We need an AC servomotor for the heavy axes of our six-axis industrial robot, with a holding brake and a resolver built in. The motors we buy now don't fit the new arm. Plan on 6,000 a year. It's a mid-priced product: cost counts, but a motor that fails in the field costs us more. I need 36 N m at standstill, 73 N m peak for 2 s, and 4.4 kW at 3,000 rpm. With the power off it has to hold at least 36 N m, and a fitter must be able to turn the axis by hand from the back against the brake. There's no fan or coolant at that spot. Air is -15 to 40 °C, protection IP64, and there's gear oil at the drive end.

It bolts to an IEC 60072 FF215 face: spigot 180 j6, 4 mm high, and four 14 mm holes on a 215 mm circle. The M12 cap screws are driven from behind the motor. The reducer's pinion has a DIN 5480 hub N30 x 0.75 x 38, sits 10 to 51 mm ahead of the face, rests on the shaft's end, is held there by an M10 screw and pushes sideways with up to 2,000 N. Keep it under 370 mm long overall, 215 mm square and 32 kg. Connectors may stand 155 mm above the shaft axis, on one side only. The harness has M23 x 1 plugs, one power and one signal. The cabinet has a 600 V link, 30 A lasting and 56 A for 2 s, 24 V for the brake, and a resolver input.

We have our own winding, machining, painting and assembly. Our regular suppliers cover forgings, sheet metal, mouldings, castings of all kinds, stampings, extrusions, plating, heat treatment and catalogue parts.

## Design

**What the arm asks of the motor**

Three load cases size the motor. At standstill it gives 36 N m with no air moved over it, so heat sets its bulk. At the peak it gives 73 N m from no more than the cabinet's 56 A, so the winding needs at least 73 / 56 = 1.30 N m/A. At 3,000 rpm it delivers 4,400 / 314 = 14 N m.

The pinion adds 2,000 N about 30 mm ahead of the flange face. The mounting screws are driven from behind, so their path must stay open along the whole body.

**A wide, short motor**

I choose a 192 mm square body with a stator bore of 114 mm and a core 96 mm long. At 36 N m the air gap then bears 36 / (2 × π/4 × 0.114² × 0.096), or about 18 kPa, which is toward the upper end for a magnet motor without a fan.

The alternative is a slimmer body. With a bore of 92 mm and the same gap stress, the core grows to 96 × (114/92)² = 147 mm. That takes the motor from 333 to about 384 mm, over the 370 mm limit.

The body's four corners are stepped in to 65 mm from the axis planes. Each flange hole lies 76 mm out, so the M12 screw has 11 mm from its centre to either wall and its 18 mm head passes. Beside each notch a shoulder takes an M8 tie bolt.

**Jacket and castings**

A single die-cast housing would need draft along the stator. At 1° over 105 mm the bore would be 3.7 mm wider at one end, all of it to be machined. I split the body instead: an extruded 6063-T6 jacket around the core, with an A380 die casting at each end. The short castings carry bosses, ribs and cored holes, and are cut mainly at seats, joints and holes.

The four tie bolts are tightened to 12 N m, which gives 12 / (0.2 × 0.008) = 7.5 kN each. Warm aluminium adds an estimated 6.6 kN, so the usual 25 N m (15.6 kN) would take an 8.8 bolt past its proof load of 21 kN. Joint friction carries about 4 × 7.5 kN × 0.12 × 0.09 m = 320 N m against a peak of 73.

Resolver housing and lid are also A380 castings. The rear cap is turned from 6061-T6.

**Stator**

The core has 192 sheets of M400-50A, 0.5 mm thick, with 36 slots. Each phase has 96 turns of four 1.06 mm wires. At 20.6 A the copper carries 20.6 / 3.53 = 5.8 A/mm², and cold loss is 3 × 20.6² × 0.16 = 204 W, or about 300 W at 140 °C. At rest a phase can stand at its crest, and 36 N m then puts √2 × 20.6 × 36/38 = 28 A through one pin of the power connector, which is rated 30 A lasting. With 72 turns it would be 28 × 96/72 = 37 A.

The core is bonded into the jacket, with 0.14 mm between them as drawn. Resin insulates, so two slotted spring pins driven along the jacket bite the sheets' rims and earth them.

**A rotor that cogs little**

Eight poles and 36 slots cog every 360/72 = 5°. I set the magnets in four rows, each turned 1.25° from the last, which spreads them over that period. Skewed stator slots would do the same but make the coils harder to insert.

The 32 tiles are glued between stamped ribs and wrapped in 0.3 mm of glass tape. That leaves 0.7 mm of running clearance. Aluminium plates at both ends take the balancing holes.

**Shaft and bearings**

With the pinion load 53 mm ahead of the front bearing and 179.5 mm between bearings, the front one carries 2,000 × 232.5 / 179.5 = 2.6 kN and the rear one 0.6 kN. I use a 6308 and a 6206.

The shaft is 42CrMo4. Its worst section under the pinion load is the 29.5 mm undercut ahead of the front bearing: 32 MPa in bending and 14 MPa in torsion, about 41 MPa combined. The spline and seal track need induction hardening, which isn't in the model yet.

The rear bearing is clamped and the front one floats under a wave spring of 390 N. If the front were fixed, aluminium and steel would part by about 194 × 11.5e-6 × 80 K = 0.18 mm at the brake, more than half its 0.3 mm gap.

**Brake beside the fixed bearing**

A bought permanent-magnet brake of 43 N m sits between rotor and rear bearing. Its armature hangs on a leaf spring, so it has no backlash. A spring-applied brake with its disc on a toothed hub would rattle as the axis reverses. The price is that the 24 V polarity must be right.

Behind the bearing, the hub would have to sit on less than 30 mm of shaft instead of 36. At equal pressure and length its press fit would carry under (30/36)² = 69 % of the torque. One shim in front of the rear bearing sets the gap.

For hand release the shaft ends in a 13 mm hexagon under the screwed cap. Turning against 43 N m puts about 100 MPa of shear in it.

**Resolver, leads and sealing**

The hollow-shaft resolver sits behind the rear bearing, in a turned steel retainer that also clamps the bearing. A stamped ring locks it after it has been turned to electrical zero.

Both connectors are bought M23 angled types. The phase leads are 4 mm² and run from the rear coil end straight up to the power connector. A PPS guard around the armature keeps them off everything that turns. The winding sensor's leads pass through an insulating tube in the bearing wall. Resolver and sensor have keyed plugs, so the resolver housing comes off without cutting a lead.

Dispensed gaskets 1.5 mm high lie in grooves 1.15 mm deep, a squeeze of 23 %. O-rings seal the connectors and cap, bonded seals the tie bolts, and an FKM lip seal keeps gear oil out.

**Assembly and service**

1. Stack, wind, impregnate and jacket the stator.
2. Press the rotor core onto the shaft, then fit magnets and tape, balance and magnetise. Add brake hub and front bearing.
3. Screw the brake into the rear housing, gauge and fit the shim, and clamp the rear bearing.
4. Press this unit onto the shaft, which stands on its tip so that no force crosses the balls. Fit the resolver and the guard.
5. Guide the unit into the stator and thread the leads while the joint is open. Close the front and tighten the tie bolts.
6. Set the resolver to zero, then fit housing, connectors, lid and cap.

The resolver can be reached from the back. A new brake means opening the motor and pulling the rear bearing.

**Check against the brief**

- 36 N m at standstill: estimated at 38 from 20.6 A with warm magnets. At 36 a pin of the power connector carries, on that estimate, 28 A of its 30. Whether body and flange shed 300 W in still air is to be worked out, and heating tested.
- 73 N m peak: estimated at 75 from 42 A, where the cabinet can give 56. To be tested.
- 4.4 kW at 3,000 rpm: back-EMF is 3 × 124 = 372 V. The 14 N m take 14 × 20.6/38 = 7.6 A, which adds √3 × 7.6 × 0.16 = 2 V in line with it and, at an estimated 2.2 mH a phase and 200 Hz, √3 × 7.6 × 1,257 × 0.0022 = 36 V across it. That makes √(374² + 36²) = 376 V, against some 424 V from the 600 V link. Heating to be tested.
- Holding 36 N m: brake rated 43; to be tested hot, as its magnets weaken. If it falls below 36, a stronger brake must go in.
- Turning by hand from the back: met, 13 mm hexagon; 43 N m takes 43 / 0.3 = 143 N on a 300 mm bar.
- 2,000 N at the pinion: met for shaft stress: 41 MPa × 3 for the notch = 123 MPa, against some 300 MPa that the steel bears in reversed bending. Bearing grease life to be tested.
- Flange, spline and plugs: met as drawn, with a 180 mm spigot 4 mm high, four 14 mm holes on 215 mm, W30 × 0.75 × 38 from 10 to 51 mm ahead of the face (its teeth run out over the last 2 mm toward the face), and M23 × 1.
- Screws driven from behind: met, 11 mm from screw centre to wall, where the head needs 9.
- Length: met, 333 of 370 mm. Width: met, 192 of 215 mm. Connector height: met, 137 of 155 mm above the axis.
- 32 kg: estimated at 29, to be weighed.
- IP64, the seal against gear oil and -15 to 40 °C: to be tested.
- Cabinet: the brake suits its 24 V. The resolver wants 7 V at 10 kHz; the buyer must say whether the input gives that.
- Cost: not costed; to be worked out for 6,000 a year before release.

Weak spots: the power connector is rated 30 A lasting, so the peak, which is set to 42 A in the cabinet, must stay within 2 s. A phase that stands at its crest carries 28 A and heats twice as much as when the motor turns, so lasting torque at standstill stays open. Either the buyer lets the brake hold an axis at rest, which is still to be asked, or the winding needs more copper. Before release the hot motor must have held 36 N m at rest with a phase at its crest and no more than 30 A in it. The signal elbow turns only 228° before it meets the rear housing. The rotor sheets have their own strip, so the slug from the stator bore is scrap.

design.py (build123d, millimetres) builds the pieces and their assembly, and ends with product, the parts list, where each made piece names the folder of its shop programs. Its other words: bodies: what moves as one, the first standing still; joins: how the copies of a body hold; joints: a tree, each at 0 in the pose drawn; holds_by: the pair that keeps a setting, or hand, or load; stops: copies that meet at the end of a range; cables: drawn only; order: each copy with the way it comes from, and how far; show: about six seconds of the product at work; stands: false if it is held, hung or bolted down; mounted: what a wall, door or bench holds; bends: pressed aside as the other moves; part_of: the larger machine; in_place: wound, tied or threaded where it sits; yearly: how many are made in a year; spec: the ratings, loads, sizes and flows of such a product; drives: what moves each axis; tolerances: datums, sizes and fits that matter, by piece. Part 1 of 2:

FILE: design.py
"""AC servomotor for a robot axis: frame 100, eight poles, 36 N m, with holding brake and resolver."""

import math
from functools import cache

from build123d import *


# Round pieces are built about z, which points to the motor's rear; their y is up.
# A name that ends in _AT is a distance behind the flange face.

# Body: a square with stepped corners
HALF = 96
ARM_HALF = 65
ARM_R = 5
STEP_R = 6
EDGE_BREAK = 0.3  # on the cut edges that a hand meets
FRONT_L = 36
JACKET_L = 105
REAR_L = 71
JACKET_AT = FRONT_L
REAR_AT = JACKET_AT + JACKET_L
COVER_AT = REAR_AT + REAR_L

# Die castings
STOCK = 0.5
DRAFT = 1
CORE_DRAFT = 1.5
SHALLOW_DRAFT = 4
WALL = 5.2
ROOM_R = 3.5
FLOOR = 6
BLEND = 1.5
ROOT_R = 0.6
LEAD_IN = 0.5
RIB_W = 4
PILOT_PLAY = 0.04

# Flange IM B5, FF215 to IEC 60072
FLANGE_T = 11
FLANGE_D = 243
FLANGE_R = 3
SPIGOT_D = 180
SPIGOT_H = 4
SPIGOT_BORE = 169
BOLT_CIRCLE = 215
BOLT_HOLE = 14
RECESS_Z = 2.5

# A pocket between the spigot and each corner of the flange: corners (x, y, radius) on one side of the diagonal
FLANGE_POCKET_HALF = [(65.5, 73, 6), (65.5, 82, 4), (78, 92, 1.5), (41, 92, 2), (41, 84.5, 2), (56, 73.3, 20)]
FLANGE_POCKET_Z = 4.5

# Tie bolts M8, one in each arm of the body; tightened to 12 N m only, as the warm aluminium stretches them further
TIE = (-86, 55)
TIE_D = 8
TIE_L = 180
TIE_HOLE = 9
TIE_BOSS_D = 17
TIE_THREAD_L = 16
TIE_CORE_D = 4.8
TIE_POCKET = (8.5, 11.5)  # diameter and depth
TIE_NOTCH = (-76.5, 41)
TIE_NOTCH_R = 6
TIE_SEAT_Z = 62
BONDED_SEAL = (8.7, 16, 1)  # under each head, as the bolts pass inside the gaskets

# Four lugs each centre the front shield and the rear housing in the jacket
JACKET_BORE = 180
JACKET_STRETCH = 0.13  # it is bored so much smaller: bonded hot, it stays stretched on the core to the bore as drawn
REGISTER_D = JACKET_BORE - PILOT_PLAY
LUG_H = 3.7  # their tips are faced, to stay clear of the core, which is stacked to its length within one sheet

# Eight channels in the jacket's profile, so that it takes the tie bolts either way round
CHANNEL_D = 10
CHANNELS = (TIE, (TIE[0], -TIE[1]))

# O-rings of 1.5 cord, and gaskets as high that are dispensed into their grooves and stick there; all squeezed 23 %
CORD = 1.5
BEAD_W = 1.4
GROOVE_W = 2
GROOVE_DEPTH = 1.15
BODY_GROOVE_INSET = 2.6
COVER_GROOVE_INSET = 2.4

# Stator: 36 slots, double-layer star winding, 96 turns a phase of 4 x 1.06 wire for about 124 V per 1,000 rpm and 0.16 ohm at 20 C.
# A layer's 32 wires have 61 mm2, which is 46 % copper; teeth and yoke carry 1.7 T
SHEET = 0.5
SHEETS = 192
STACK_L = SHEET * SHEETS
STACK_AT = JACKET_AT + (JACKET_L - STACK_L) / 2
BOND_LINE = 0.14
STATOR_D = JACKET_BORE - 2 * BOND_LINE
TAB = (8, 3)  # width, height
TAB_ANGLE = 65
TAB_PLAY = 0.15
STATOR_BORE = 114
SLOTS = 36
SLOT_MOUTH = 2.6
TOOTH_W = 5
TIP_H = 1
SLOT_FROM = 59
SLOT_TO = 80
SLOT_R = 2.5
LINER_T = 0.25
CUFF = 3
STRIP_T = 0.35  # wedge and layer separator
STRIP_LAP = 3.5  # their legs lie inside the liner
LAYER_TO = 71.1
COIL_END_L = 18
COIL_END_BORE = 118
COIL_END_D = 161  # 4 clear of the castings
COIL_END_R = 7
SENSOR_D = 4
SENSOR_L = 14
SENSOR_SLEEVE = (3.4, 12)  # diameter and length: it reaches into the lead bush
SENSOR = (-13, 68)
COIL_END_AT = STACK_AT + STACK_L + CUFF + COIL_END_L
SENSOR_AT = COIL_END_AT - SENSOR_L + 1

# Two spring pins earth the core: each is driven along a port in the bare jacket and bites the rim of every sheet
EARTH_PIN = (6, 0.75, 100)  # diameter, wall, length
PIN_PRESS = 0.06
PIN_BITE = 0.2
PIN_RADIUS = (STATOR_D + EARTH_PIN[0]) / 2 - PIN_BITE
PIN_ANGLES = (-TAB_ANGLE, TAB_ANGLE - 180)
PORT_MOUTH = 3.5

# Rotor: eight poles of four tiles, each row skewed against the last; 0.0125 kg m2 with the brake's hub and armature
CORE_D = 105
CORE_BORE = 45
CORE_HOLE_D = 10
CORE_HOLE_CIRCLE = 82
CORE_KEYWAY = (14, 3.8)  # width and depth, for the stacking mandrel; on the shaft all four stay empty and balance each other
INDEX_HOLE = (3, 60)  # diameter and circle: it tells a sheet's four keyways apart
POLES = 8
ROWS = 4
MAGNET_T = 3.5
MAGNET_ARC = 38
MAGNET_L = STACK_L / ROWS - 0.2
SKEW = 1.25
POLE_RIB = (6.2, 1)  # width and height: a rib between two poles sets their tiles within 0.1
BANDAGE_T = 0.3
PLATE_D = 111
PLATE_BORE = CORE_BORE - 0.05  # still tight at 120 C
PLATE_T = 3

# Ball bearings 6308 and 6206 (bore, outside, width), lip seal to DIN 3760
FRONT_BEARING = (40, 90, 23)
REAR_BEARING = (30, 62, 16)
BALLS = 8
BEARING_PLAY = 0.02
FRONT_BEARING_AT = 11
REAR_BEARING_AT = 194
FRONT_BOSS_D = 101
FRONT_BOSS_Z = 35.5
FRONT_RIB_Z = 15
FRONT_RIB_D = 156
FRONT_FLOOR_Z = RECESS_Z + WALL
SPRING_SEAT_Z = RECESS_Z + FLOOR
WAVE_SPRING = (79, 89, 0.8)  # bore, outside, thickness
WAVES = 5
WAVE_PRELOAD = 0.2
CREEP_RING = 89.5  # bore of an O-ring that keeps the floating ring from creeping and knocking in the warm shield
CREEP_RING_AT = FRONT_BEARING_AT + FRONT_BEARING[2] / 2
CREEP_GROOVE_D = FRONT_BEARING[1] + 2 * GROOVE_DEPTH
LIP_SEAL = (30, 47, 7)
SEAL_HUB_D = 58
SEAL_STOP_D = 42

# Shaft; the spline is DIN 5480 W30 x 0.75 x 38, centred on its 30 degree flanks in a hub N30 x 0.75 x 38
TIP_AT = -51
SPLINE_END_AT = -10
SPLINE_MODULE = 0.75
SPLINE_TEETH = 38
SPLINE_D = 29.85
SPLINE_SHIFT = 0.45
SPLINE_ANGLE = 30
SPLINE_PLAY = 0.03
SPLINE_ROOT = 28.05  # 0.1 deeper than the standard's
RUN_OUT_D = 27.8  # a neck for the hob, whose cone leads the seal's lip onto its track
RUN_OUT = (-12, SPLINE_END_AT, -7, -2.5)  # the neck's four corners along the shaft; the lip runs 4.5 behind the last
TRACK_END_AT = FRONT_BEARING_AT - 1
TIP_THREAD = (10, 22)  # M10 in a 60 degree centre hole
TIP_CENTRE = 13
END_CENTRE = 5
TIP_EDGE = 1
COLLAR_D = 49
COLLAR_AT = FRONT_BEARING_AT + FRONT_BEARING[2]
HUB_SEAT_D = 36
HUB_GRIP_L = 17  # behind it the hub slides, until the key has clocked it
HUB_LEAD_D = HUB_SEAT_D - 0.1
STUB_D = 22
STUB_AT = 215
HEX_AF = 13  # for a socket that turns the axis against the brake
HEX_AT = 258
END_AT = 272
PRESS = 0.012  # bearing seats k5
PRESS_BAND = 0.01  # they are ground at most so much smaller than drawn
HUB_PRESS = 0.05  # s6 in the hub's H7 bore: it carries the brake's torque and keeps the hub on its shoulder
CORE_PRESS = 0.03  # the seat has a straight knurl, 45.2 over its crests, which carries the torque; drawn smooth
RESOLVER_PLAY = 0.03
TOLERANCE_RING = (15.5, 10)  # groove diameter and width
UNDERCUT = (1.6, 0.25)  # at each ground shoulder

# Parallel key to DIN 6885 A (width, height, length, depth in the shaft)
HUB_KEY = (10, 8, 22, 5)

# Permanent-magnet brake, drawn released; its body is centred on the rear bearing's boss
BRAKE_D = 126
BRAKE_BORE = 54
BRAKE_L = 36
BRAKE_SEAT_Z = REAR_L - 6.5
BRAKE_AT = REAR_AT + BRAKE_SEAT_Z - BRAKE_L
BRAKE_GAP = 0.3
ARMATURE_D = 121
ARMATURE_T = 6
ARMATURE_AT = BRAKE_AT - BRAKE_GAP - ARMATURE_T
LEAF_T = 0.8
LEAF_PRELOAD = 0.3  # at 90 N/mm it holds the armature on the hub's collar with 27 N, six times its weight
LEAF_BORE = 76
RIVET_CIRCLE = 87
RIVET = (4, 7, 1.6)  # shank, head, its height
HUB_AT = 141
HUB_L = 27
HUB_KEY_AT = HUB_AT + HUB_L / 2
HUB_D = 54
HUB_COLLAR_D = 72
HUB_FLANGE_D = 100
HUB_FLANGE_T = 6
BRAKE_CIRCLE = 104
BRAKE_SCREW = (6, 16)
BRAKE_THREAD_L = 12
BRAKE_POLES = (86, 108)
BRAKE_PILOT = (73, 6)  # diameter, length
BRAKE_PILOT_PLAY = 0.1

# The rear bearing is clamped against a circlip to DIN 472 and a shim, which is chosen from 0.2 to 0.9 to give the brake's gap
SHIM = (50, REAR_BEARING[1] - 0.1, 0.5)  # bore, outside, thickness
BORE_CLIP = (2, 65, 2.15, 5.5)  # thickness, groove diameter, groove width, rim
SHIM_AT = REAR_BEARING_AT - SHIM[2]
BORE_CLIP_AT = SHIM_AT - BORE_CLIP[0]

# Lead guard: it reaches from the brake's body to the coil end, and shuts the leads' room off from all that turns
GUARD_BORE = ARMATURE_D + 3
GUARD_SEAT = (BRAKE_D + 0.2, 8)  # diameter, length
GUARD_D = 130
GUARD_AT = BRAKE_AT + GUARD_SEAT[1]
GUARD_L = GUARD_AT - COIL_END_AT - 1.5
GUARD_DRAFT = 0.7

# Inside of the rear housing
REAR_BOSS_D = BRAKE_PILOT[0] + 2 * STOCK
REAR_BOSS_Z = 46
PAD_D = 170
PILOT_D = 122.2
PILOT_BORE = 116
PILOT_H = 2.5
COVER_BOSS_D = 8.6
COVER_BOSS_Z = 52
COVER_CORE = (3.2, 9.5)  # diameter, depth
EARTH = (8, 82)
EARTH_Z = 26
EARTH_BOSS_D = 8
EARTH_THREAD_L = 9
REAR_FLOOR_Z = REAR_L - FLOOR
REAR_RIB_Z = 53
BRAKE_PAD = (90, 122)
LEAD_BUSH = (4, 6, 52)  # bore, outside, length: it keeps the sensor's leads apart from the power leads
LEAD_BUSH_AT = COVER_AT + 1.5 - LEAD_BUSH[2]
LEAD_HOLE = SENSOR
LEAD_HOLE_D = LEAD_BUSH[1] + 0.2

# Bearing retainer, which also carries the resolver
RETAINER_AT = REAR_BEARING_AT + REAR_BEARING[2]
RETAINER_D = 92
RETAINER_T = 5.5
RETAINER_GAP = 0.5  # the flange stands off, so that the spigot always clamps the bearing
RETAINER_SCREW = (4, 12)  # tightened to 1.5 N m
RETAINER_SPIGOT = COVER_AT - RETAINER_AT + RETAINER_GAP
RETAINER_HUB_D = 70
RETAINER_L = 18
RETAINER_CIRCLE = 82

# Hollow-shaft resolver, size 21, with a servo flange
RESOLVER_AT = 221
RESOLVER_L = 22
RESOLVER_D = 52
RESOLVER_BORE = 17
TOLERANCE_RING_AT = RESOLVER_AT + (RESOLVER_L - TOLERANCE_RING[1]) / 2
RESOLVER_ROTOR_D = 32.5
RESOLVER_FLANGE = (57, 2)  # diameter, thickness
RESOLVER_SEAT = 1.7
CLAMP_T = 3
CLAMP_THREAD_L = 9
CLAMP_BORE = 53
CLAMP_D = 73
CLAMP_CIRCLE = 63

# Keyed plugs under the lid, on the signal connector's leads: width, thickness, length, and how deep they go in
RESOLVER_PLUG = (12, 3, 10, 5)
SENSOR_PLUG = (4.5, 3, 10, 5)
PLUG_KEY = (1.2, 0.6)  # width, height
HEADER_WALL = 1.2
HEADER_L = 7
RESOLVER_HEADER_Y = 24  # its mouth: the resolver's socket lies inside the casing's circle, so that the clamp passes over it
SENSOR_SOCKET = (0, 52)
SENSOR_SOCKET_L = 12
SENSOR_PEG = (3.3, 5)  # diameter of its hole, length
PEG_PLAY = 0.1

# Resolver housing
COVER_L = 35.5
COVER_HALF = 77.5
COVER_ARM = 35
COVER_WAIST = 50.5
COVER_WALL = 5.6
COVER_SCREW = (-30, 69)
COVER_SCREW_SIZE = (5, 40)  # M5 x 40, its length
COVER_NOTCH = (-24.5, 63.5)
COVER_NOTCH_R = 3
COVER_NOTCH_H = 7
COVER_THREAD_L = 13
COVER_SEAT_T = 6
COVER_WINDOW = (18.5, 56.5)

# Pockets under a cover screw and under a lid screw: corners (x, y, radius)
COVER_SCREW_POCKET = [(-23.5, 61.6, 2), (-23.5, 74.3, 3.5), (-33.7, 74.3, 3.5), (-40.5, 61.6, 2)]
LID_SCREW_POCKET = [(40.5, 61.6, 2), (33.4, 74.8, 3.5), (24.6, 74.8, 1.5), (24.6, 61.6, 1.5)]

# Lid and cap
LID_AT = COVER_AT + COVER_L
LID_RIM = 9
LID_CROWN = 15.5
LID_WALL = 4
LID_SCREW = (30, 69)
LID_SEAT_Z = 3.5
LID_THREAD_L = 7
LID_POCKET_D = 8.5
LID_POCKET_L = 8
LID_HOLLOW = (37, 63)
LID_HOLLOW_D = 3.5
LID_HOLLOW_Z = 6
LID_PILOT_D = 120.4
LID_STEP = 6
LID_LUG_ANGLE = 69
NECK_D = 34
NECK_Z = 28.5
NECK_EDGE = 0.7
CAP_AT = LID_AT + NECK_Z
CAP_D = 35
CAP_T = 6
CAP_EDGE = 1.2
CAP_THREAD = (25, 1.5, 11.5)  # M25 x 1.5
CAP_RELIEF = (22.7, 2.65)  # diameter and width
CAP_RING = (24, 2)  # O-ring 24 x 2
CAP_COLLAR = (24.6, 1.5)  # diameter and length: the ring is stretched on it, and comes off with the cap
CAP_RING_SEAT = (30, 1.5)  # diameter and depth
CAP_BORE = 18
CAP_FLOOR = 2
CAP_SLOT = (20, 3, 2.5)  # length, width and depth

# Angled M23 connectors with a 28 mm square flange
POWER_AT = 164
POWER_Y = -29
POWER_PAD = 40
POWER_WALL = 7
POWER_PAD_Z = 95
SIGNAL_AT = 231.5
SIGNAL_Y = 10
SIGNAL_PAD = 29
SIGNAL_PAD_Z = 79.5
PAD_R = 3
SOCKET_W = 28
SOCKET_T = 4
SOCKET_H = 12
SOCKET_FLARE_D = 27.5
SOCKET_PITCH = 22.6
SOCKET_HOLE = 16
SOCKET_RING = 18
SOCKET_SCREW = (3, 8)  # M3 x 8, its length
SOCKET_THREAD = (4.8, 1.6)  # blind, as it lies outside the O-ring: depth, and pitches drilled beyond
SIGNAL_HOLE_L = 11
ELBOW_D = 25
ELBOW_Z = 28
ELBOW_NECK_D = 23
ELBOW_BACK = 8
BARREL_L = 22
MOUTH_L = 35
MOUTH_D = 23  # coupling thread M23 x 1
DUST_CAP_L = 15
DUST_RIM = (28, 5)  # diameter, length
DUST_RIBS = 28

# Small screws (diameter, length), and the holes for each diameter
CLAMP_SCREW = (3, 10)  # tightened to 0.5 N m
LID_SCREW_SIZE = (4, 10)
EARTH_SCREW = (4, 8)
LOCK_WASHER = (4.3, 8, 0.5)
TERMINAL_T = 0.8
TERMINAL_L = 13.5
TERMINAL_BARREL = 5
PITCH = {3: 0.5, 4: 0.7, 5: 0.8, 6: 1, 8: 1.25, 10: 1.5}
TAP_DRILL = {3: 2.5, 4: 3.3, 5: 4.2, 6: 5, 8: 6.8, 10: 8.5}
CLEARANCE = {3: 3.4, 4: 4.5, 5: 5.5, 6: 6.6}
CAP_HEAD = {3: (5.5, 2.5), 4: (7, 3), 5: (8.5, 4), 6: (10, 5), 8: (13, 6)}
DRILL_POINT = 140

# Circlips to DIN 471 by shaft: thickness, groove diameter, groove width, rim
CIRCLIP = {17: (1, 16.2, 1.1, 2.3), 30: (1.5, 28.6, 1.6, 3.5), 36: (1.75, 34, 1.85, 4)}
CIRCLIP_AT = {HUB_SEAT_D: HUB_AT + HUB_L, REAR_BEARING[0]: RETAINER_AT, RESOLVER_BORE: RESOLVER_AT + RESOLVER_L}

UP = (Align.CENTER, Align.CENTER, Align.MIN)


# Outlines are lists of corners (x, y, radius), anticlockwise.

def tan(degrees):
    return math.tan(math.radians(degrees))


def turned(point, degrees):
    c, s = math.cos(math.radians(degrees)), math.sin(math.radians(degrees))
    return (point[0] * c - point[1] * s, point[0] * s + point[1] * c, *point[2:])


def four(*points):
    """The points, repeated at each quarter turn."""
    return [turned(p, a) for a in (0, 90, 180, 270) for p in points]


def on_circle(diameter, count=4, start=0):
    return [turned((diameter / 2, 0), start + 360 * k / count) for k in range(count)]


def inset(corners, by):
    """The outline moved inward."""
    moved = []
    for before, (x, y, r), after in zip([corners[-1], *corners], corners, [*corners[1:], corners[0]]):
        a = Vector(x - before[0], y - before[1]).normalized()
        b = Vector(after[0] - x, after[1] - y).normalized()
        shift = Vector(-a.Y - b.Y, a.X + b.X) * (by / (1 + a.dot(b)))
        moved.append((x + shift.X, y + shift.Y, r and max(r - math.copysign(1, a.cross(b).Z) * by, 0)))
    return moved


def profile(corners, z=0):
    with BuildSketch() as sketch:
        Polygon(*[c[:2] for c in corners], align=None)
        for radius in {c[2] for c in corners} - {0}:
            spots = [Vector(c[:2]) for c in corners if c[2] == radius]
            fillet([v for v in sketch.vertices() if any((Vector(v) - p).length < 1e-4 for p in spots)], radius)
    return sketch.sketch.moved(Location((0, 0, z)))


def drafted(corners, start, end, angle, end_r=0):
    """A prism that narrows from start to end, where its edges may be rounded."""
    with BuildPart() as prism:
        extrude(profile(corners, start), end - start)
        sides = prism.faces() - prism.faces().filter_by(Plane.XY)
        draft(sides, Plane((0, 0, start), z_dir=(0, 0, end - start)), angle)
        if end_r:
            fillet(prism.edges().filter_by_position(Axis.Z, end - 0.01, end + 0.01), end_r)
    return prism.part


def half_section(*points):
    """A section to revolve about z: corners (diameter, z), or (diameter, z, radius) where they are rounded."""
    with BuildSketch(Plane.XZ) as sketch:
        add(profile([(d / 2, z, sum(radius)) for d, z, *radius in points]))
    return sketch.sketch


def ring(bore, outside, start, end):
    return half_section((bore, start), (outside, start), (outside, end), (bore, end))


def blind_depth(d, thread, spare=3):
    """A tapped hole is drilled some pitches deeper than its thread."""
    return thread + spare * PITCH[d]


def tapped_hole(d, thread, spare=3):
    """A blind tapped hole from z = 0 downward."""
    drill, depth = TAP_DRILL[d], blind_depth(d, thread, spare)
    with BuildPart() as hole:
        revolve(half_section((0, 0), (d, 0), (d, -thread), (drill, -thread), (drill, -depth),
                             (0, -depth - drill / 2 / tan(DRILL_POINT / 2))), Axis.Z)
    return hole.part


def cored_hole(d, start, end, angle, tip_r=0):
    """The room of a core pin that is d across at its tip, the end."""
    with BuildPart() as pin:
        revolve(half_section((0, start), (d + 2 * abs(end - start) * tan(angle), start), (d, end, tip_r), (0, end)), Axis.Z)
    return pin.part


def groove(path, z):
    """The plan of a gasket's groove."""
    with BuildSketch(Plane.XY.offset(z)) as sketch:
        add(profile(inset(path, -GROOVE_W / 2)))
        add(profile(inset(path, GROOVE_W / 2)), mode=Mode.SUBTRACT)
    return sketch.sketch


def edges_at(body, z):
    return body.edges().filter_by(lambda edge: all(abs(point.Z - z) < 0.01 for point in edge.positions([0, 0.5, 1])))


def joint_rim(body, z):
    """The outline of a joint face."""
    return body.faces().filter_by(Plane.XY).filter_by_position(Axis.Z, z - 0.01, z + 0.01).sort_by(
        lambda face: face.bounding_box().size.X)[-1].outer_wire().edges()


def corner_notch(corner, radius, reach=40):
    """All that lies outside of a corner in the upper left quarter."""
    x, y = corner
    return [(x, y, radius), (x, y + reach, 0), (x - reach, y + reach, 0), (x - reach, y, 0)]


def socket_screws(x=0, y=0):
    return [(x + u, y + v) for u, v in four((SOCKET_PITCH / 2, SOCKET_PITCH / 2))]


BODY = four((HALF, ARM_HALF, ARM_R), (ARM_HALF, ARM_HALF, STEP_R), (ARM_HALF, HALF, ARM_R))
BODY_GROOVE = inset(BODY, BODY_GROOVE_INSET)
COVER = four((COVER_HALF, COVER_ARM, ARM_R), (COVER_WAIST, COVER_WAIST, 3), (COVER_ARM, COVER_HALF, ARM_R))


def cover_room(step=0):
    """The inside of resolver housing and lid: it passes inside the eight screws. In the lid one corner of each arm steps inward."""
    (flat, _, _), (waist, _, _) = inset(COVER, COVER_WALL)[:2]
    window, boss = COVER_WINDOW
    slope = waist - (boss - waist) * (COVER_WAIST - COVER_ARM) / (COVER_HALF - COVER_WAIST)
    half = [(flat, window, 1.5), (boss, window, 5), (boss, slope, 4)]
    stepped = [half[0], (boss - step, window - 1, 2), (boss - step, window + 9, 2), (boss, window + 13, 2.5), half[2]] if step else half
    return four(*half, (waist, waist, 9), *[(y, x, r) for x, y, r in reversed(stepped)])


COVER_ROOM = cover_room()
COVER_GROOVE = inset(COVER_ROOM, -COVER_GROOVE_INSET)
COVER_POCKETS = [(COVER_SCREW_POCKET, COVER_L - COVER_NOTCH_H - COVER_SEAT_T), (LID_SCREW_POCKET, COVER_L - LID_THREAD_L)]


def shield_room(wall):
    """The inside of a shield at its joint face; it passes inside the tie bolts."""
    flat, side = HALF - wall, ARM_HALF - wall
    boss_x, boss_y = TIE[1] - TIE_BOSS_D / 2, -TIE[0] - TIE_BOSS_D / 2
    return four((flat, side, ROOM_R), (side, side, ROOM_R), (side, boss_y, ROOM_R), (boss_x, boss_y, TIE_BOSS_D / 2),
                (boss_x, flat, ROOM_R))


def lugs(z):
    """The plan of the four lugs, which stand on the inner corners of the wall."""
    side = ARM_HALF - WALL + 0.3
    reach = (JACKET_BORE / 2 + 2 * STOCK) * math.sqrt(2) - side
    with BuildSketch(Plane.XY.offset(z)) as sketch:
        with PolarLocations(0, 4):
            add(profile([(side, side, ROOM_R), (reach, side, 0.8), (side, reach, 0.8)]))
    return sketch.sketch


def register_cut(z, way):
    """What the lathe takes off a shield: its joint face at z, and the lugs that stand from it along way."""
    tip, beyond = z + way * LUG_H, z + way * (LUG_H + 2 * STOCK)
    return half_section((FLANGE_D + 10, z), (REGISTER_D, z), (REGISTER_D, tip - way * LEAD_IN), (REGISTER_D - 2 * LEAD_IN, tip),
                        (0, tip), (0, beyond), (FLANGE_D + 10, beyond))


def flange_pocket():
    return [*FLANGE_POCKET_HALF, *[(y, x, r) for x, y, r in reversed(FLANGE_POCKET_HALF)]]


@cache
def front_shield_casting():
    top = FRONT_L + STOCK
    with BuildPart() as casting:
        # Flange plate and body
        with BuildSketch(Plane.XY.offset(-STOCK)) as plate:
            Rectangle(2 * HALF, 2 * HALF)
            Circle(FLANGE_D / 2 + STOCK, mode=Mode.INTERSECT)
            fillet(plate.vertices(), FLANGE_R)
        extrude(amount=FLANGE_T + STOCK, taper=DRAFT)
        extrude(profile(BODY, -STOCK), top + STOCK, taper=DRAFT)
        # Room for the coil end
        with BuildPart(mode=Mode.SUBTRACT) as room:
            extrude(profile(shield_room(WALL + top * tan(DRAFT)), top), FRONT_FLOOR_Z - top, taper=CORE_DRAFT)
            fillet(room.faces().sort_by(Axis.Z)[0].edges(), 1)
        extrude(lugs(top), LUG_H, taper=SHALLOW_DRAFT)
        # Bearing boss and its ribs
        boss_foot = FRONT_BOSS_D + 2 * (FRONT_BOSS_Z - FRONT_FLOOR_Z) * tan(DRAFT)
        revolve(half_section((0, FRONT_FLOOR_Z), (boss_foot + 2 * BLEND, FRONT_FLOOR_Z), (boss_foot, FRONT_FLOOR_Z + BLEND),
                             (FRONT_BOSS_D, FRONT_BOSS_Z), (0, FRONT_BOSS_Z)), Axis.Z)
        with BuildSketch(Plane.XY.offset(FRONT_FLOOR_Z)):
            with PolarLocations(0, 4, angular_range=180):
                SlotOverall(FRONT_RIB_D, RIB_W + 1)
        extrude(amount=FRONT_RIB_Z - FRONT_FLOOR_Z, taper=SHALLOW_DRAFT)
        # Spigot, recessed face and seal hub
        front = -SPIGOT_H - STOCK
        revolve(half_section((0, -STOCK), (SPIGOT_D + 5 * STOCK, -STOCK), (SPIGOT_D + 3 * STOCK, -2 * STOCK), (SPIGOT_D + 2 * STOCK, front),
                             (0, front)), Axis.Z)
        revolve(half_section((0, front), (SPIGOT_BORE, front), (SPIGOT_BORE - 1, RECESS_Z - BLEND), (SPIGOT_BORE - 1 - 2 * BLEND, RECESS_Z),
                             (SEAL_HUB_D + 2 * BLEND, RECESS_Z, BLEND), (SEAL_HUB_D, -STOCK), (0, -STOCK)), Axis.Z, mode=Mode.SUBTRACT)
        # Cored holes
        seat = SPRING_SEAT_Z + STOCK
        bore = FRONT_BEARING[1] - 2 * STOCK
        revolve(half_section((0, FRONT_BOSS_Z), (bore, FRONT_BOSS_Z), (bore - 2 * (FRONT_BOSS_Z - seat) * tan(CORE_DRAFT), seat, ROOT_R),
                             (0, seat)), Axis.Z, mode=Mode.SUBTRACT)
        revolve(half_section((0, -STOCK), (LIP_SEAL[1] - 2 * STOCK, -STOCK), (LIP_SEAL[1] - 4 * STOCK, LIP_SEAL[2] - STOCK, ROOT_R),
                             (SEAL_STOP_D - 2 * STOCK, LIP_SEAL[2] - STOCK), (SEAL_STOP_D - 3 * STOCK, seat), (0, seat)), Axis.Z,
                mode=Mode.SUBTRACT)
        with Locations(*on_circle(BOLT_CIRCLE, start=45)):
            add(cored_hole(BOLT_HOLE - 1.6, FLANGE_T, -STOCK, 2.5), mode=Mode.SUBTRACT)
        with Locations(*four(TIE)):
            add(cored_hole(TIE_CORE_D, top, FRONT_L - blind_depth(TIE_D, TIE_THREAD_L), 2.2, ROOT_R), mode=Mode.SUBTRACT)
        # Pockets in the flange face, beside each bolt hole and under each tie bolt boss
        for angle in (0, 90, 180, 270):
            add(drafted([turned(c, angle) for c in flange_pocket()], -STOCK, FLANGE_POCKET_Z, SHALLOW_DRAFT, ROOT_R), mode=Mode.SUBTRACT)
        with Locations(*four(TIE)):
            add(cored_hole(TIE_POCKET[0], -STOCK, TIE_POCKET[1], 3, ROOT_R), mode=Mode.SUBTRACT)
    return casting.part


def make_front_shield():
    with BuildPart() as shield:
        add(front_shield_casting())
        # Flange face, spigot 180 j6 and seal bore
        far, front = FLANGE_D + 10, -SPIGOT_H
        revolve(half_section((far, 0), (SPIGOT_D, 0), (SPIGOT_D, front + LEAD_IN), (SPIGOT_D - 2 * LEAD_IN, front),
                             (SPIGOT_BORE + 2 * EDGE_BREAK, front), (SPIGOT_BORE - 4 * EDGE_BREAK, front + 3 * EDGE_BREAK),
                             (SEAL_HUB_D + 10, 0), (LIP_SEAL[1] + 2 * LEAD_IN, 0), (LIP_SEAL[1], LEAD_IN), (LIP_SEAL[1], LIP_SEAL[2]),
                             (SEAL_STOP_D, LIP_SEAL[2]), (SEAL_STOP_D, FRONT_BEARING_AT), (0, FRONT_BEARING_AT), (0, front - 1),
                             (far, front - 1)), Axis.Z, mode=Mode.SUBTRACT)
        # The flange's corners are turned with the spigot, and centre the piece for the cuts on its other side
        revolve(half_section((far, 0), (FLANGE_D, 0), (FLANGE_D, FLANGE_T - EDGE_BREAK), (FLANGE_D - 2 * EDGE_BREAK, FLANGE_T),
                             (far, FLANGE_T)), Axis.Z, mode=Mode.SUBTRACT)
        # Joint face, lugs and the bore in which the front bearing floats
        revolve(register_cut(FRONT_L, 1), Axis.Z, mode=Mode.SUBTRACT)
        bore = FRONT_BEARING[1] + BEARING_PLAY
        revolve(half_section((0, SPRING_SEAT_Z), (bore, SPRING_SEAT_Z), (bore, FRONT_BOSS_Z - 1), (bore + 2, FRONT_BOSS_Z),
                             (0, FRONT_BOSS_Z)), Axis.Z, mode=Mode.SUBTRACT)
        revolve(ring(0, CREEP_GROOVE_D, CREEP_RING_AT - GROOVE_W / 2, CREEP_RING_AT + GROOVE_W / 2), Axis.Z, mode=Mode.SUBTRACT)
        extrude(groove(BODY_GROOVE, FRONT_L), -GROOVE_DEPTH, mode=Mode.SUBTRACT)
        with Locations(*on_circle(BOLT_CIRCLE, start=45)):
            Cylinder(BOLT_HOLE / 2, FLANGE_T, align=UP, mode=Mode.SUBTRACT)
        with Locations(*four((*TIE, FRONT_L))):
            add(tapped_hole(TIE_D, TIE_THREAD_L), mode=Mode.SUBTRACT)
        # Edges of the flange face: its outline, pockets and bolt holes
        chamfer(edges_at(shield, 0).filter_by(lambda edge: (edge @ 0).length > SPIGOT_D / 2 + LEAD_IN), EDGE_BREAK)
    return shield.part


def tab_outline(angle, play=0):
    """The tab that keys a stator lamination in the jacket; with play, its groove."""
    half, foot, tip = TAB[0] / 2 + play, JACKET_BORE / 2 - 2, JACKET_BORE / 2 + TAB[1] + 3 * play
    return [turned(c, angle) for c in [(foot, -half, 0), (tip, -half, 1), (tip, half, 1), (foot, half, 0)]]


def port_mouth(angle):
    """The slit through which an earthing pin reaches the core."""
    half, foot = PORT_MOUTH / 2, JACKET_BORE / 2 - 2
    return [turned(c, angle) for c in [(foot, -half, 0), (PIN_RADIUS, -half, 0), (PIN_RADIUS, half, 0), (foot, half, 0)]]


JACKET_GROOVES = [*[tab_outline(angle, TAB_PLAY) for angle in (TAB_ANGLE, 180 - TAB_ANGLE)], *map(port_mouth, PIN_ANGLES)]
PORTS = [turned((PIN_RADIUS, 0), angle) for angle in PIN_ANGLES]


def make_stator_jacket():
    with BuildPart() as jacket:
        with BuildSketch():
            add(profile(BODY))
            with Locations(*four(*CHANNELS)):
                Circle(CHANNEL_D / 2, mode=Mode.SUBTRACT)
            with Locations(*PORTS):
                Circle(EARTH_PIN[0] / 2, mode=Mode.SUBTRACT)
            for outline in JACKET_GROOVES:
                add(profile(outline), mode=Mode.SUBTRACT)
        extrude(amount=JACKET_L)
        chamfer([*joint_rim(jacket, 0), *joint_rim(jacket, JACKET_L)], EDGE_BREAK)
        mouth = JACKET_BORE + 2 * LEAD_IN
        revolve(half_section((0, 0), (mouth, 0), (JACKET_BORE, LEAD_IN), (JACKET_BORE, JACKET_L - LEAD_IN), (mouth, JACKET_L),
                             (0, JACKET_L)), Axis.Z, mode=Mode.SUBTRACT)
    return jacket.part


def on_top(x, z, height):
    """The plane of a connector's pad, with its z pointing out of the housing."""
    return Plane((x, height, z), x_dir=(1, 0, 0), z_dir=(0, 1, 0))


@cache
def rear_housing_casting():
    back = REAR_L - STOCK
    with BuildPart() as casting:
        extrude(profile(BODY, -STOCK), back + STOCK, taper=DRAFT)
        fillet(casting.faces().sort_by(Axis.Z)[-1].edges(), BLEND)
        # Room for coil end and brake, less what stands behind the notches and under the connector
        with BuildPart(mode=Mode.SUBTRACT) as room:
            extrude(profile(shield_room(WALL), -STOCK), REAR_FLOOR_Z + STOCK, taper=DRAFT + 0.2)
            fillet(room.faces().sort_by(Axis.Z)[-1].edges(), 1)
            block = corner_notch((TIE_NOTCH[0] + RIB_W, TIE_NOTCH[1] - RIB_W), TIE_NOTCH_R + RIB_W)
            for angle in (0, 90, 180, 270):
                extrude(profile([turned(c, angle) for c in block], REAR_FLOOR_Z), TIE_SEAT_Z - WALL - REAR_FLOOR_Z,
                        taper=SHALLOW_DRAFT, mode=Mode.SUBTRACT)
            with BuildSketch(Plane.XY.offset(REAR_FLOOR_Z)):
                with Locations((POWER_Y, POWER_PAD_Z - POWER_WALL - 1.2)):
                    RectangleRounded(SOCKET_W + 4, 20, 3, align=(Align.CENTER, Align.MIN))
            extrude(amount=LUG_H + STOCK - REAR_FLOOR_Z, taper=DRAFT + 0.2, mode=Mode.SUBTRACT)
        extrude(lugs(-STOCK), -LUG_H, taper=SHALLOW_DRAFT)
        # Bearing boss, brake pad, ribs and screw bosses
        floor = REAR_FLOOR_Z
        foot = REAR_BOSS_D + 2 * (floor - REAR_BOSS_Z) * tan(CORE_DRAFT)
        revolve(half_section((0, floor), (foot + 2 * BLEND, floor), (foot, floor - BLEND), (REAR_BOSS_D, REAR_BOSS_Z), (0, REAR_BOSS_Z)),
                Axis.Z)
        pad = BRAKE_SEAT_Z - STOCK
        revolve(half_section((BRAKE_PAD[0] - 2, floor), (BRAKE_PAD[0], pad), (BRAKE_PAD[1], pad), (BRAKE_PAD[1] + 2, floor)), Axis.Z)
        with BuildSketch(Plane.XY.offset(floor)):
            with PolarLocations(BRAKE_D / 2 + 3, 3, 180, 270):
                RectangleRounded(HALF - BRAKE_D / 2 - 6, RIB_W + 1, 2, align=(Align.MIN, Align.CENTER))
        extrude(amount=REAR_RIB_Z - floor, taper=3)
        with BuildSketch(Plane.XY.offset(floor)):
            with Locations(*four(COVER_SCREW)):
                Circle(COVER_BOSS_D / 2 + 0.5)
        extrude(amount=COVER_BOSS_Z - floor, taper=2.5)
        with BuildSketch(Plane.XY.offset(floor)):
            with Locations((EARTH[0], EARTH[1] + 4.2)):
                SlotCenterToCenter(8.4, EARTH_BOSS_D + 1.6, rotation=90)
        extrude(amount=EARTH_Z - floor, taper=DRAFT + 0.2)
        # Pad and pilot for the resolver housing
        top = REAR_L + STOCK
        revolve(half_section((0, back), (PAD_D + 2, back), (PAD_D, top), (PILOT_D + 3 * STOCK, top, ROOT_R),
                             (PILOT_D + 2 * STOCK, REAR_L + PILOT_H),
                             (PILOT_BORE - 2 * STOCK, REAR_L + PILOT_H), (PILOT_BORE - 3 * STOCK, top, ROOT_R), (0, top)), Axis.Z)
        # Notches for the tie bolts' heads, and cored holes
        for angle in (0, 90, 180, 270):
            add(drafted([turned(c, angle) for c in corner_notch(TIE_NOTCH, TIE_NOTCH_R)], REAR_L, TIE_SEAT_Z, 2, ROOT_R),
                mode=Mode.SUBTRACT)
        with Locations(*four(TIE)):
            add(cored_hole(TIE_HOLE, -STOCK, TIE_SEAT_Z, DRAFT + 0.2), mode=Mode.SUBTRACT)
        with Locations(*four(COVER_SCREW)):
            add(cored_hole(COVER_CORE[0], top, top - COVER_CORE[1], 2.5, ROOT_R), mode=Mode.SUBTRACT)
        add(cored_hole(REAR_BEARING[1] - 2.6, REAR_BOSS_Z, top, 2), mode=Mode.SUBTRACT)
    return casting.part


def make_rear_housing():
    top = REAR_L + PILOT_H
    with BuildPart() as housing:
        add(rear_housing_casting())
        # Pad, pilot and the seat of the screws inside it
        revolve(half_section((PAD_D + 4, REAR_L), (PILOT_D, REAR_L), (PILOT_D, top - LEAD_IN), (PILOT_D - 2 * LEAD_IN, top),
                             (PAD_D + 4, top)), Axis.Z, mode=Mode.SUBTRACT)
        revolve(ring(0, PILOT_BORE, REAR_L, top), Axis.Z, mode=Mode.SUBTRACT)
        # Joint face, lugs and bearing bore
        revolve(register_cut(0, -1), Axis.Z, mode=Mode.SUBTRACT)
        chamfer(joint_rim(housing, 0), EDGE_BREAK)
        bore = REAR_BEARING[1] + BEARING_PLAY
        revolve(half_section((0, REAR_BOSS_Z), (bore + 2, REAR_BOSS_Z), (bore, REAR_BOSS_Z + 1), (bore, REAR_L - LEAD_IN),
                             (bore + 2 * LEAD_IN, REAR_L), (0, REAR_L)), Axis.Z, mode=Mode.SUBTRACT)
        clip = BORE_CLIP_AT - REAR_AT
        revolve(ring(0, BORE_CLIP[1], clip, clip + BORE_CLIP[2]), Axis.Z, mode=Mode.SUBTRACT)
        extrude(groove(BODY_GROOVE, 0), GROOVE_DEPTH, mode=Mode.SUBTRACT)
        # Pilot and seat of the brake, and earth point
        revolve(ring(BRAKE_PILOT[0], BRAKE_PAD[0], REAR_BOSS_Z, REAR_BOSS_Z + BRAKE_PILOT[1] + 1), Axis.Z, mode=Mode.SUBTRACT)
        revolve(ring(BRAKE_PAD[0] - 3, BRAKE_PAD[1] + 3, BRAKE_SEAT_Z - 1, BRAKE_SEAT_Z), Axis.Z, mode=Mode.SUBTRACT)
        with Locations(Location((*EARTH, EARTH_Z), (180, 0, 0))):
            add(tapped_hole(EARTH_SCREW[0], EARTH_THREAD_L), mode=Mode.SUBTRACT)
        # Holes in the back
        with BuildSketch(Plane.XY.offset(REAR_L)):
            with Locations(*on_circle(BRAKE_CIRCLE, start=45)):
                Circle(CLEARANCE[BRAKE_SCREW[0]] / 2)
            with Locations(*on_circle(RETAINER_CIRCLE)):
                Circle(RETAINER_SCREW[0] / 2)
            with Locations(LEAD_HOLE):
                Circle(LEAD_HOLE_D / 2)
            with Locations(SENSOR_SOCKET):
                Circle(SENSOR_PEG[0] / 2)
        extrude(amount=-FLOOR - 1, mode=Mode.SUBTRACT)
        with Locations(*four((*COVER_SCREW, REAR_L))):
            add(tapped_hole(COVER_SCREW_SIZE[0], COVER_THREAD_L), mode=Mode.SUBTRACT)
        # Seat of the power connector
        pad = on_top(POWER_Y, POWER_AT - REAR_AT, POWER_PAD_Z)
        with BuildSketch(pad):
            RectangleRounded(POWER_PAD, POWER_PAD, PAD_R)
        extrude(amount=2, mode=Mode.SUBTRACT)
        with Locations(pad):
            Hole(SOCKET_HOLE / 2, POWER_WALL + 2)
            with Locations(*socket_screws()):
                add(tapped_hole(SOCKET_SCREW[0], *SOCKET_THREAD), mode=Mode.SUBTRACT)
    return housing.part


@cache
def resolver_housing_casting():
    length = COVER_L + 2 * STOCK
    seat = COVER_L - COVER_NOTCH_H
    with BuildPart() as casting:
        extrude(profile(COVER, -STOCK), length, taper=DRAFT)
        with BuildSketch(Plane.XY.offset(-STOCK)):
            with Locations((SIGNAL_Y, SIGNAL_PAD_Z + 0.9)):
                RectangleRounded(SIGNAL_PAD + 1, 2 * COVER_WALL, 1, align=(Align.CENTER, Align.MAX))
        extrude(amount=SIGNAL_AT - COVER_AT + SIGNAL_PAD / 2 + STOCK, taper=DRAFT)
        add(drafted(inset(COVER_ROOM, -length / 2 * tan(CORE_DRAFT)), -STOCK, COVER_L + STOCK, CORE_DRAFT), mode=Mode.SUBTRACT)
        for angle in (0, 90, 180, 270):
            add(drafted([turned(c, angle) for c in corner_notch(COVER_NOTCH, COVER_NOTCH_R)], COVER_L + STOCK, seat, 2, ROOT_R),
                mode=Mode.SUBTRACT)
            for pocket, depth in COVER_POCKETS:
                add(drafted([turned(c, angle) for c in pocket], -STOCK, depth, 1.5, ROOT_R), mode=Mode.SUBTRACT)
        with Locations(*four(COVER_SCREW)):
            add(cored_hole(CLEARANCE[COVER_SCREW_SIZE[0]], seat - COVER_SEAT_T, seat, SHALLOW_DRAFT), mode=Mode.SUBTRACT)
    return casting.part


def make_resolver_housing():
    with BuildPart() as housing:
        add(resolver_housing_casting())
        split(bisect_by=Plane.XY, keep=Keep.TOP)
        split(bisect_by=Plane.XY.offset(COVER_L), keep=Keep.BOTTOM)
        extrude(groove(COVER_GROOVE, 0), GROOVE_DEPTH, mode=Mode.SUBTRACT)
        extrude(groove(COVER_GROOVE, COVER_L), -GROOVE_DEPTH, mode=Mode.SUBTRACT)
        with Locations(*four((*LID_SCREW, COVER_L))):
            Hole(LID_SCREW_SIZE[0] / 2, LID_THREAD_L)
        # Seat of the signal connector
        pad = on_top(SIGNAL_Y, SIGNAL_AT - COVER_AT, SIGNAL_PAD_Z)
        split(bisect_by=pad, keep=Keep.BOTTOM)
        with BuildSketch(pad):
            Circle(SOCKET_HOLE / 2)
        extrude(amount=-SIGNAL_HOLE_L, mode=Mode.SUBTRACT)
        with Locations(pad):
            with Locations(*socket_screws()):
                add(tapped_hole(SOCKET_SCREW[0], *SOCKET_THREAD), mode=Mode.SUBTRACT)
    return housing.part


def dome(crown):
    """All that lies under the lid's crown."""
    reach = math.hypot(COVER_HALF, COVER_ARM) + 1
    rim = crown - LID_CROWN + LID_RIM
    with BuildSketch(Plane.XZ) as sketch:
        with BuildLine():
            ThreePointArc((NECK_D / 2 - 1, crown), (reach / 2, crown - (crown - rim) / 4), (reach, rim))
            Polyline((reach, rim), (reach, -LUG_H), (0, -LUG_H), (0, crown), (NECK_D / 2 - 1, crown))
        make_face()
    return sketch.sketch


def crown_rim(body):
    """The edges where a domed crown meets the walls."""
    return body.edges().filter_by(lambda edge: all(end.Z > 0 and end.length > NECK_D for end in edge.positions([0, 1])))


@cache
def lid_casting():
    with BuildPart() as casting:
        extrude(profile(inset(COVER, COVER_L * tan(DRAFT)), -STOCK), LID_CROWN + 1, taper=2)
        revolve(dome(LID_CROWN), Axis.Z, mode=Mode.INTERSECT)
        fillet(crown_rim(casting), BLEND)
        neck_foot = NECK_D + 2 * (NECK_Z - LID_CROWN) * tan(DRAFT)
        revolve(half_section((0, LID_CROWN - 1), (neck_foot + 4, LID_CROWN - 1), (neck_foot, LID_CROWN + 1), (NECK_D, NECK_Z + STOCK),
                             (0, NECK_Z + STOCK)), Axis.Z)
        # Inside, and four pilot lugs
        with BuildPart(mode=Mode.SUBTRACT) as room:
            add(drafted(cover_room(LID_STEP), -STOCK, LID_CROWN, 3))
            revolve(dome(LID_CROWN - LID_WALL), Axis.Z, mode=Mode.INTERSECT)
            fillet(crown_rim(room), ROOT_R)
        with BuildSketch(Plane.XY.offset(-STOCK)):
            with PolarLocations(LID_PILOT_D / 2 - 3.2, 4, LID_LUG_ANGLE):
                RectangleRounded(4, 6, 1, align=(Align.MIN, Align.CENTER))
        extrude(amount=STOCK - PILOT_H, taper=SHALLOW_DRAFT)
        # Cored holes
        bore = CAP_THREAD[0] - CAP_THREAD[1] - 2 * STOCK
        run_out = NECK_Z - CAP_THREAD[2] - 1
        revolve(half_section((0, 0), (CAP_THREAD[0] + 2.5, 0), (CAP_THREAD[0] + 0.5, run_out, ROOT_R), (bore, run_out),
                             (bore - 1.2, NECK_Z + STOCK), (0, NECK_Z + STOCK)), Axis.Z, mode=Mode.SUBTRACT)
        with BuildPart(mode=Mode.SUBTRACT) as recesses:
            with BuildSketch(Plane.XY.offset(LID_CROWN)):
                with PolarLocations(math.hypot(*LID_SCREW) - LID_POCKET_L / 2, 4, math.degrees(math.atan2(LID_SCREW[1], LID_SCREW[0]))):
                    SlotCenterToCenter(LID_POCKET_L, LID_POCKET_D + 2 * (LID_CROWN - LID_SEAT_Z) * tan(3))
            extrude(amount=LID_SEAT_Z - LID_CROWN, taper=3)
            fillet(recesses.edges().group_by(Axis.Z)[0], ROOT_R)
        for angle in (0, 90, 180, 270):
            add(drafted([turned(c, angle) for c in COVER_SCREW_POCKET], -STOCK, LID_HOLLOW_Z, SHALLOW_DRAFT, ROOT_R), mode=Mode.SUBTRACT)
        with Locations(*four(LID_HOLLOW)):
            add(cored_hole(LID_HOLLOW_D, -STOCK, LID_HOLLOW_Z, SHALLOW_DRAFT, ROOT_R), mode=Mode.SUBTRACT)
        with Locations(*four(LID_SCREW)):
            add(cored_hole(CLEARANCE[LID_SCREW_SIZE[0]], -STOCK, LID_SEAT_Z, SHALLOW_DRAFT), mode=Mode.SUBTRACT)
    return casting.part


def make_lid():
    seat, depth = CAP_RING_SEAT
    with BuildPart() as lid:
        add(lid_casting())
        # Joint face and pilot lugs
        revolve(half_section((PAD_D + 4, 0), (LID_PILOT_D, 0), (LID_PILOT_D, LEAD_IN - PILOT_H), (LID_PILOT_D - 2 * LEAD_IN, -PILOT_H),
                             (PAD_D + 4, -PILOT_H)), Axis.Z, mode=Mode.SUBTRACT)
        # Neck: face, edge, O-ring seat and thread
        revolve(half_section((0, LID_CROWN), (CAP_THREAD[0], LID_CROWN), (CAP_THREAD[0], NECK_Z - depth), (seat, NECK_Z - depth),
                             (seat, NECK_Z),
                             (NECK_D - 2 * NECK_EDGE, NECK_Z), (NECK_D + 2, NECK_Z - NECK_EDGE - 1), (NECK_D + 2, NECK_Z + 1),
                             (0, NECK_Z + 1)), Axis.Z, mode=Mode.SUBTRACT)
    return lid.part


def make_rear_cap():
    thread, pitch, length = CAP_THREAD
    relief, relief_w = CAP_RELIEF
    collar, collar_l = CAP_COLLAR
    with BuildPart() as cap:
        revolve(half_section((0, CAP_T), (CAP_D - 2 * CAP_EDGE, CAP_T), (CAP_D, CAP_T - CAP_EDGE), (CAP_D, CAP_EDGE),
                             (CAP_D - 2 * CAP_EDGE, 0), (collar, 0), (collar, -collar_l), (relief, -collar_l),
                             (relief, -collar_l - relief_w), (thread, -collar_l - relief_w), (thread, 1 - length), (thread - 2, -length),
                             (CAP_BORE, -length), (CAP_BORE, -CAP_FLOOR), (0, -CAP_FLOOR)), Axis.Z)
        with BuildSketch(Plane.XY.offset(CAP_T)):
            SlotOverall(*CAP_SLOT[:2])
        extrude(amount=-CAP_SLOT[2], mode=Mode.SUBTRACT)
    return cap.part

def shaft_steps():
    """The shaft from its tip to its rear end: diameter, and where that diameter ends."""
    return [(SPLINE_D, SPLINE_END_AT), (LIP_SEAL[0], TRACK_END_AT), (FRONT_BEARING[0] + PRESS, COLLAR_AT), (COLLAR_D, STACK_AT - PLATE_T),
            (CORE_BORE + CORE_PRESS, HUB_AT), (HUB_SEAT_D + HUB_PRESS, HUB_AT + HUB_GRIP_L), (HUB_LEAD_D, REAR_BEARING_AT),
            (REAR_BEARING[0] + PRESS, STUB_AT), (STUB_D, RESOLVER_AT), (RESOLVER_BORE - RESOLVER_PLAY, END_AT)]


def shaft_contour(stock=None):
    """Diameter and z of each corner; every step has a lead-in. stock: what stays on a diameter until it is ground."""
    points, start, before = [], TIP_AT, 0
    steps = shaft_steps()
    for (d, end), (after, _) in zip(steps, [*steps[1:], (0, 0)]):
        rise, fall = min(d - before, 2 * LEAD_IN), min(d - after, 2 * LEAD_IN)
        rise = 2 * TIP_EDGE if not before else rise
        more = (stock or {}).get(d, 0)
        points += [(d - rise, start), (d + more, start + (rise + more) / 2)] if rise > 0 else [(d + more, start)]
        points += [(d + more, end - (fall + more) / 2), (d - fall, end)] if fall > 0 else [(d + more, end)]
        start, before = end, d
    return [p for p, q in zip(points, [*points[1:], None]) if q is None or math.dist(p, q) > 1e-6]


def run_out(over=1):
    """The neck behind the spline; its cones go on to so much over the seal track's diameter."""
    start, floor_start, floor_end, end = RUN_OUT
    reach = (LIP_SEAL[0] + over - RUN_OUT_D) / (LIP_SEAL[0] - RUN_OUT_D)
    return [(LIP_SEAL[0] + over, floor_start + reach * (start - floor_start)), (RUN_OUT_D, floor_start), (RUN_OUT_D, floor_end),
            (LIP_SEAL[0] + over, floor_end + reach * (end - floor_end))]


def undercuts():
    """Diameter and front edge of the undercut at each shoulder of a seat."""
    return [(LIP_SEAL[0], TRACK_END_AT - UNDERCUT[0]), (FRONT_BEARING[0], COLLAR_AT - UNDERCUT[0]), (CORE_BORE, STACK_AT - PLATE_T),
            (HUB_SEAT_D, HUB_AT), (REAR_BEARING[0], REAR_BEARING_AT), (RESOLVER_BORE, RESOLVER_AT)]


def spline_gap():
    """One gap between two involute teeth, about +x."""
    pitch_r = SPLINE_MODULE * SPLINE_TEETH / 2
    base_r = pitch_r * math.cos(math.radians(SPLINE_ANGLE))
    width = SPLINE_MODULE * (math.pi / 2 - 2 * SPLINE_SHIFT * tan(SPLINE_ANGLE)) + SPLINE_PLAY

    def involute(r):
        return math.sqrt((r / base_r) ** 2 - 1) - math.acos(base_r / r)

    radii = (SPLINE_ROOT / 2, (SPLINE_ROOT + SPLINE_D) / 4, SPLINE_D / 2 + 0.2)
    flank = [turned((r, 0), math.degrees(width / 2 / pitch_r + involute(r) - involute(pitch_r))) for r in radii]
    other = [(x, -y) for x, y in flank]
    with BuildSketch() as gap:
        with BuildLine():
            ThreePointArc(*flank)
            Line(flank[-1], other[-1])
            ThreePointArc(*other)
            Line(other[0], flank[0])
        make_face()
    return gap.sketch


def make_shaft():
    with BuildPart() as shaft:
        revolve(half_section((0, TIP_AT), *shaft_contour(), (0, END_AT)), Axis.Z)
        for d, at in CIRCLIP_AT.items():
            _, root, width, _ = CIRCLIP[d]
            revolve(ring(root, d + 1, at, at + width), Axis.Z, mode=Mode.SUBTRACT)
        for d, at in undercuts():
            revolve(ring(d - 2 * UNDERCUT[1], d + 0.5, at, at + UNDERCUT[0]), Axis.Z, mode=Mode.SUBTRACT)
        root, width = TOLERANCE_RING
        revolve(ring(root, STUB_D, TOLERANCE_RING_AT, TOLERANCE_RING_AT + width), Axis.Z, mode=Mode.SUBTRACT)
        # Centre holes
        with Locations(Location((0, 0, TIP_AT), (180, 0, 0))):
            add(tapped_hole(*TIP_THREAD), mode=Mode.SUBTRACT)
        for mouth, z, way in ((TIP_CENTRE, TIP_AT, 1), (END_CENTRE, END_AT, -1)):
            revolve(half_section((0, z), (mouth, z), (0, z + way * mouth / 2 / tan(30))), Axis.Z, mode=Mode.SUBTRACT)
        # Spline
        revolve(half_section(*run_out()), Axis.Z, mode=Mode.SUBTRACT)
        with BuildSketch(Plane.XY.offset(TIP_AT)):
            with PolarLocations(0, SPLINE_TEETH):
                add(spline_gap())
        extrude(amount=SPLINE_END_AT - TIP_AT, mode=Mode.SUBTRACT)
        # Keyway of the brake's hub
        width, height, length, depth = HUB_KEY
        with BuildSketch(on_top(0, HUB_KEY_AT, HUB_SEAT_D / 2 - depth)):
            SlotOverall(length, width, rotation=90)
        extrude(amount=height, mode=Mode.SUBTRACT)
        # Release hexagon
        with BuildSketch(Plane.XY.offset(HEX_AT)):
            Circle(STUB_D / 2)
            RegularPolygon(HEX_AF / 2, 6, major_radius=False, mode=Mode.SUBTRACT)
        extrude(amount=END_AT - HEX_AT, mode=Mode.SUBTRACT)
    return shaft.part


def slot_half_width(r):
    half = 180 / SLOTS
    return r * tan(half) - TOOTH_W / 2 / math.cos(math.radians(half))


def slot_outline():
    """A half-closed slot between parallel teeth, about +x."""
    tip = STATOR_BORE / 2 + TIP_H
    side = [(STATOR_BORE / 2 - 1, SLOT_MOUTH / 2, 0), (tip, SLOT_MOUTH / 2, 0), (SLOT_FROM, slot_half_width(SLOT_FROM), 0),
            (SLOT_TO, slot_half_width(SLOT_TO), SLOT_R)]
    return [*[(x, -y, r) for x, y, r in side], *reversed(side)]


def slot_body(start, margin):
    """The slot outward of the radius start, margin inside its walls."""
    side = [(start, slot_half_width(start) - margin, 0), (SLOT_TO - margin, slot_half_width(SLOT_TO) - margin, SLOT_R - margin)]
    return [*[(x, -y, r) for x, y, r in side], *reversed(side)]


def slot_band(start, end, margin):
    """The slot between two radii, margin inside its walls."""
    side = [(r, slot_half_width(r) - margin, 0) for r in (start, end)]
    return [*[(x, -y, r) for x, y, r in side], *reversed(side)]


def make_stator_lamination():
    with BuildPart() as lamination:
        with BuildSketch():
            Circle(STATOR_D / 2)
            add(profile(tab_outline(TAB_ANGLE)))
            Circle(STATOR_BORE / 2, mode=Mode.SUBTRACT)
            with PolarLocations(0, SLOTS):
                add(profile(slot_outline()), mode=Mode.SUBTRACT)
        extrude(amount=SHEET)
    return lamination.part


def skew(row):
    return (row - (ROWS - 1) / 2) * SKEW


def row_turn(row):
    """Each row of sheets sits on the stacking mandrel by a keyway of its own, which gives it its skew; the four are bonded as one core."""
    return 360 * row / ROWS + skew(row)


def core_keyway(row):
    half, top = CORE_KEYWAY[0] / 2 + 0.02, CORE_BORE / 2 + CORE_KEYWAY[1]
    corners = [(half, CORE_BORE / 2 - 3, 0), (half, top, 0.4), (-half, top, 0.4), (-half, CORE_BORE / 2 - 3, 0)]
    return [turned(c, -row_turn(row)) for c in corners]


def pole_rib(pole, foot=CORE_D / 2 - 1):
    half, tip = POLE_RIB[0] / 2, CORE_D / 2 + POLE_RIB[1]
    return [turned(c, 360 * (pole + 0.5) / POLES) for c in [(foot, -half, 0), (tip, -half, 0.3), (tip, half, 0.3), (foot, half, 0)]]


INDEX = turned((INDEX_HOLE[1] / 2, 0), 45)


def make_rotor_lamination():
    with BuildPart() as lamination:
        with BuildSketch():
            Circle(CORE_D / 2)
            for pole in range(POLES):
                add(profile(pole_rib(pole)))
            Circle(CORE_BORE / 2, mode=Mode.SUBTRACT)
            for row in range(ROWS):
                add(profile(core_keyway(row)), mode=Mode.SUBTRACT)
            with Locations(*on_circle(CORE_HOLE_CIRCLE, POLES)):
                Circle(CORE_HOLE_D / 2, mode=Mode.SUBTRACT)
            with Locations(INDEX):
                Circle(INDEX_HOLE[0] / 2, mode=Mode.SUBTRACT)
        extrude(amount=SHEET)
    return lamination.part


def make_balancing_plate():
    """Without the holes that are drilled when each rotor is balanced."""
    with BuildPart() as plate:
        revolve(ring(PLATE_BORE, PLATE_D, 0, PLATE_T), Axis.Z)
    return plate.part


def retainer_contour():
    spigot, flange = REAR_BEARING[1] - PILOT_PLAY, RETAINER_SPIGOT + RETAINER_T
    return [(spigot - 2 * LEAD_IN, 0), (spigot, LEAD_IN), (spigot, RETAINER_SPIGOT), (RETAINER_D, RETAINER_SPIGOT), (RETAINER_D, flange),
            (RETAINER_HUB_D, flange), (RETAINER_HUB_D, RETAINER_L - LEAD_IN), (RETAINER_HUB_D - 2 * LEAD_IN, RETAINER_L)]


def make_bearing_retainer():
    bore, seat = RESOLVER_D + PILOT_PLAY, RETAINER_L - RESOLVER_SEAT
    with BuildPart() as retainer:
        revolve(half_section((bore + 3, 0), *retainer_contour(), (RESOLVER_FLANGE[0] + 0.4, RETAINER_L), (RESOLVER_FLANGE[0] + 0.4, seat),
                             (bore + 2 * LEAD_IN, seat), (bore, seat - LEAD_IN), (bore, 1.5)), Axis.Z)
        with Locations(*on_circle(RETAINER_CIRCLE)):
            Cylinder(CLEARANCE[RETAINER_SCREW[0]] / 2, RETAINER_L, align=UP, mode=Mode.SUBTRACT)
        with Locations(*[(*p, RETAINER_L) for p in on_circle(CLAMP_CIRCLE, start=45)]):
            add(tapped_hole(CLAMP_SCREW[0], CLAMP_THREAD_L), mode=Mode.SUBTRACT)
    return retainer.part


def make_resolver_clamp():
    with BuildPart() as clamp:
        with BuildSketch():
            Circle(CLAMP_D / 2)
            Circle(CLAMP_BORE / 2, mode=Mode.SUBTRACT)
            with Locations(*on_circle(CLAMP_CIRCLE, start=45)):
                Circle(CLEARANCE[CLAMP_SCREW[0]] / 2, mode=Mode.SUBTRACT)
        extrude(amount=CLAMP_T)
    return clamp.part
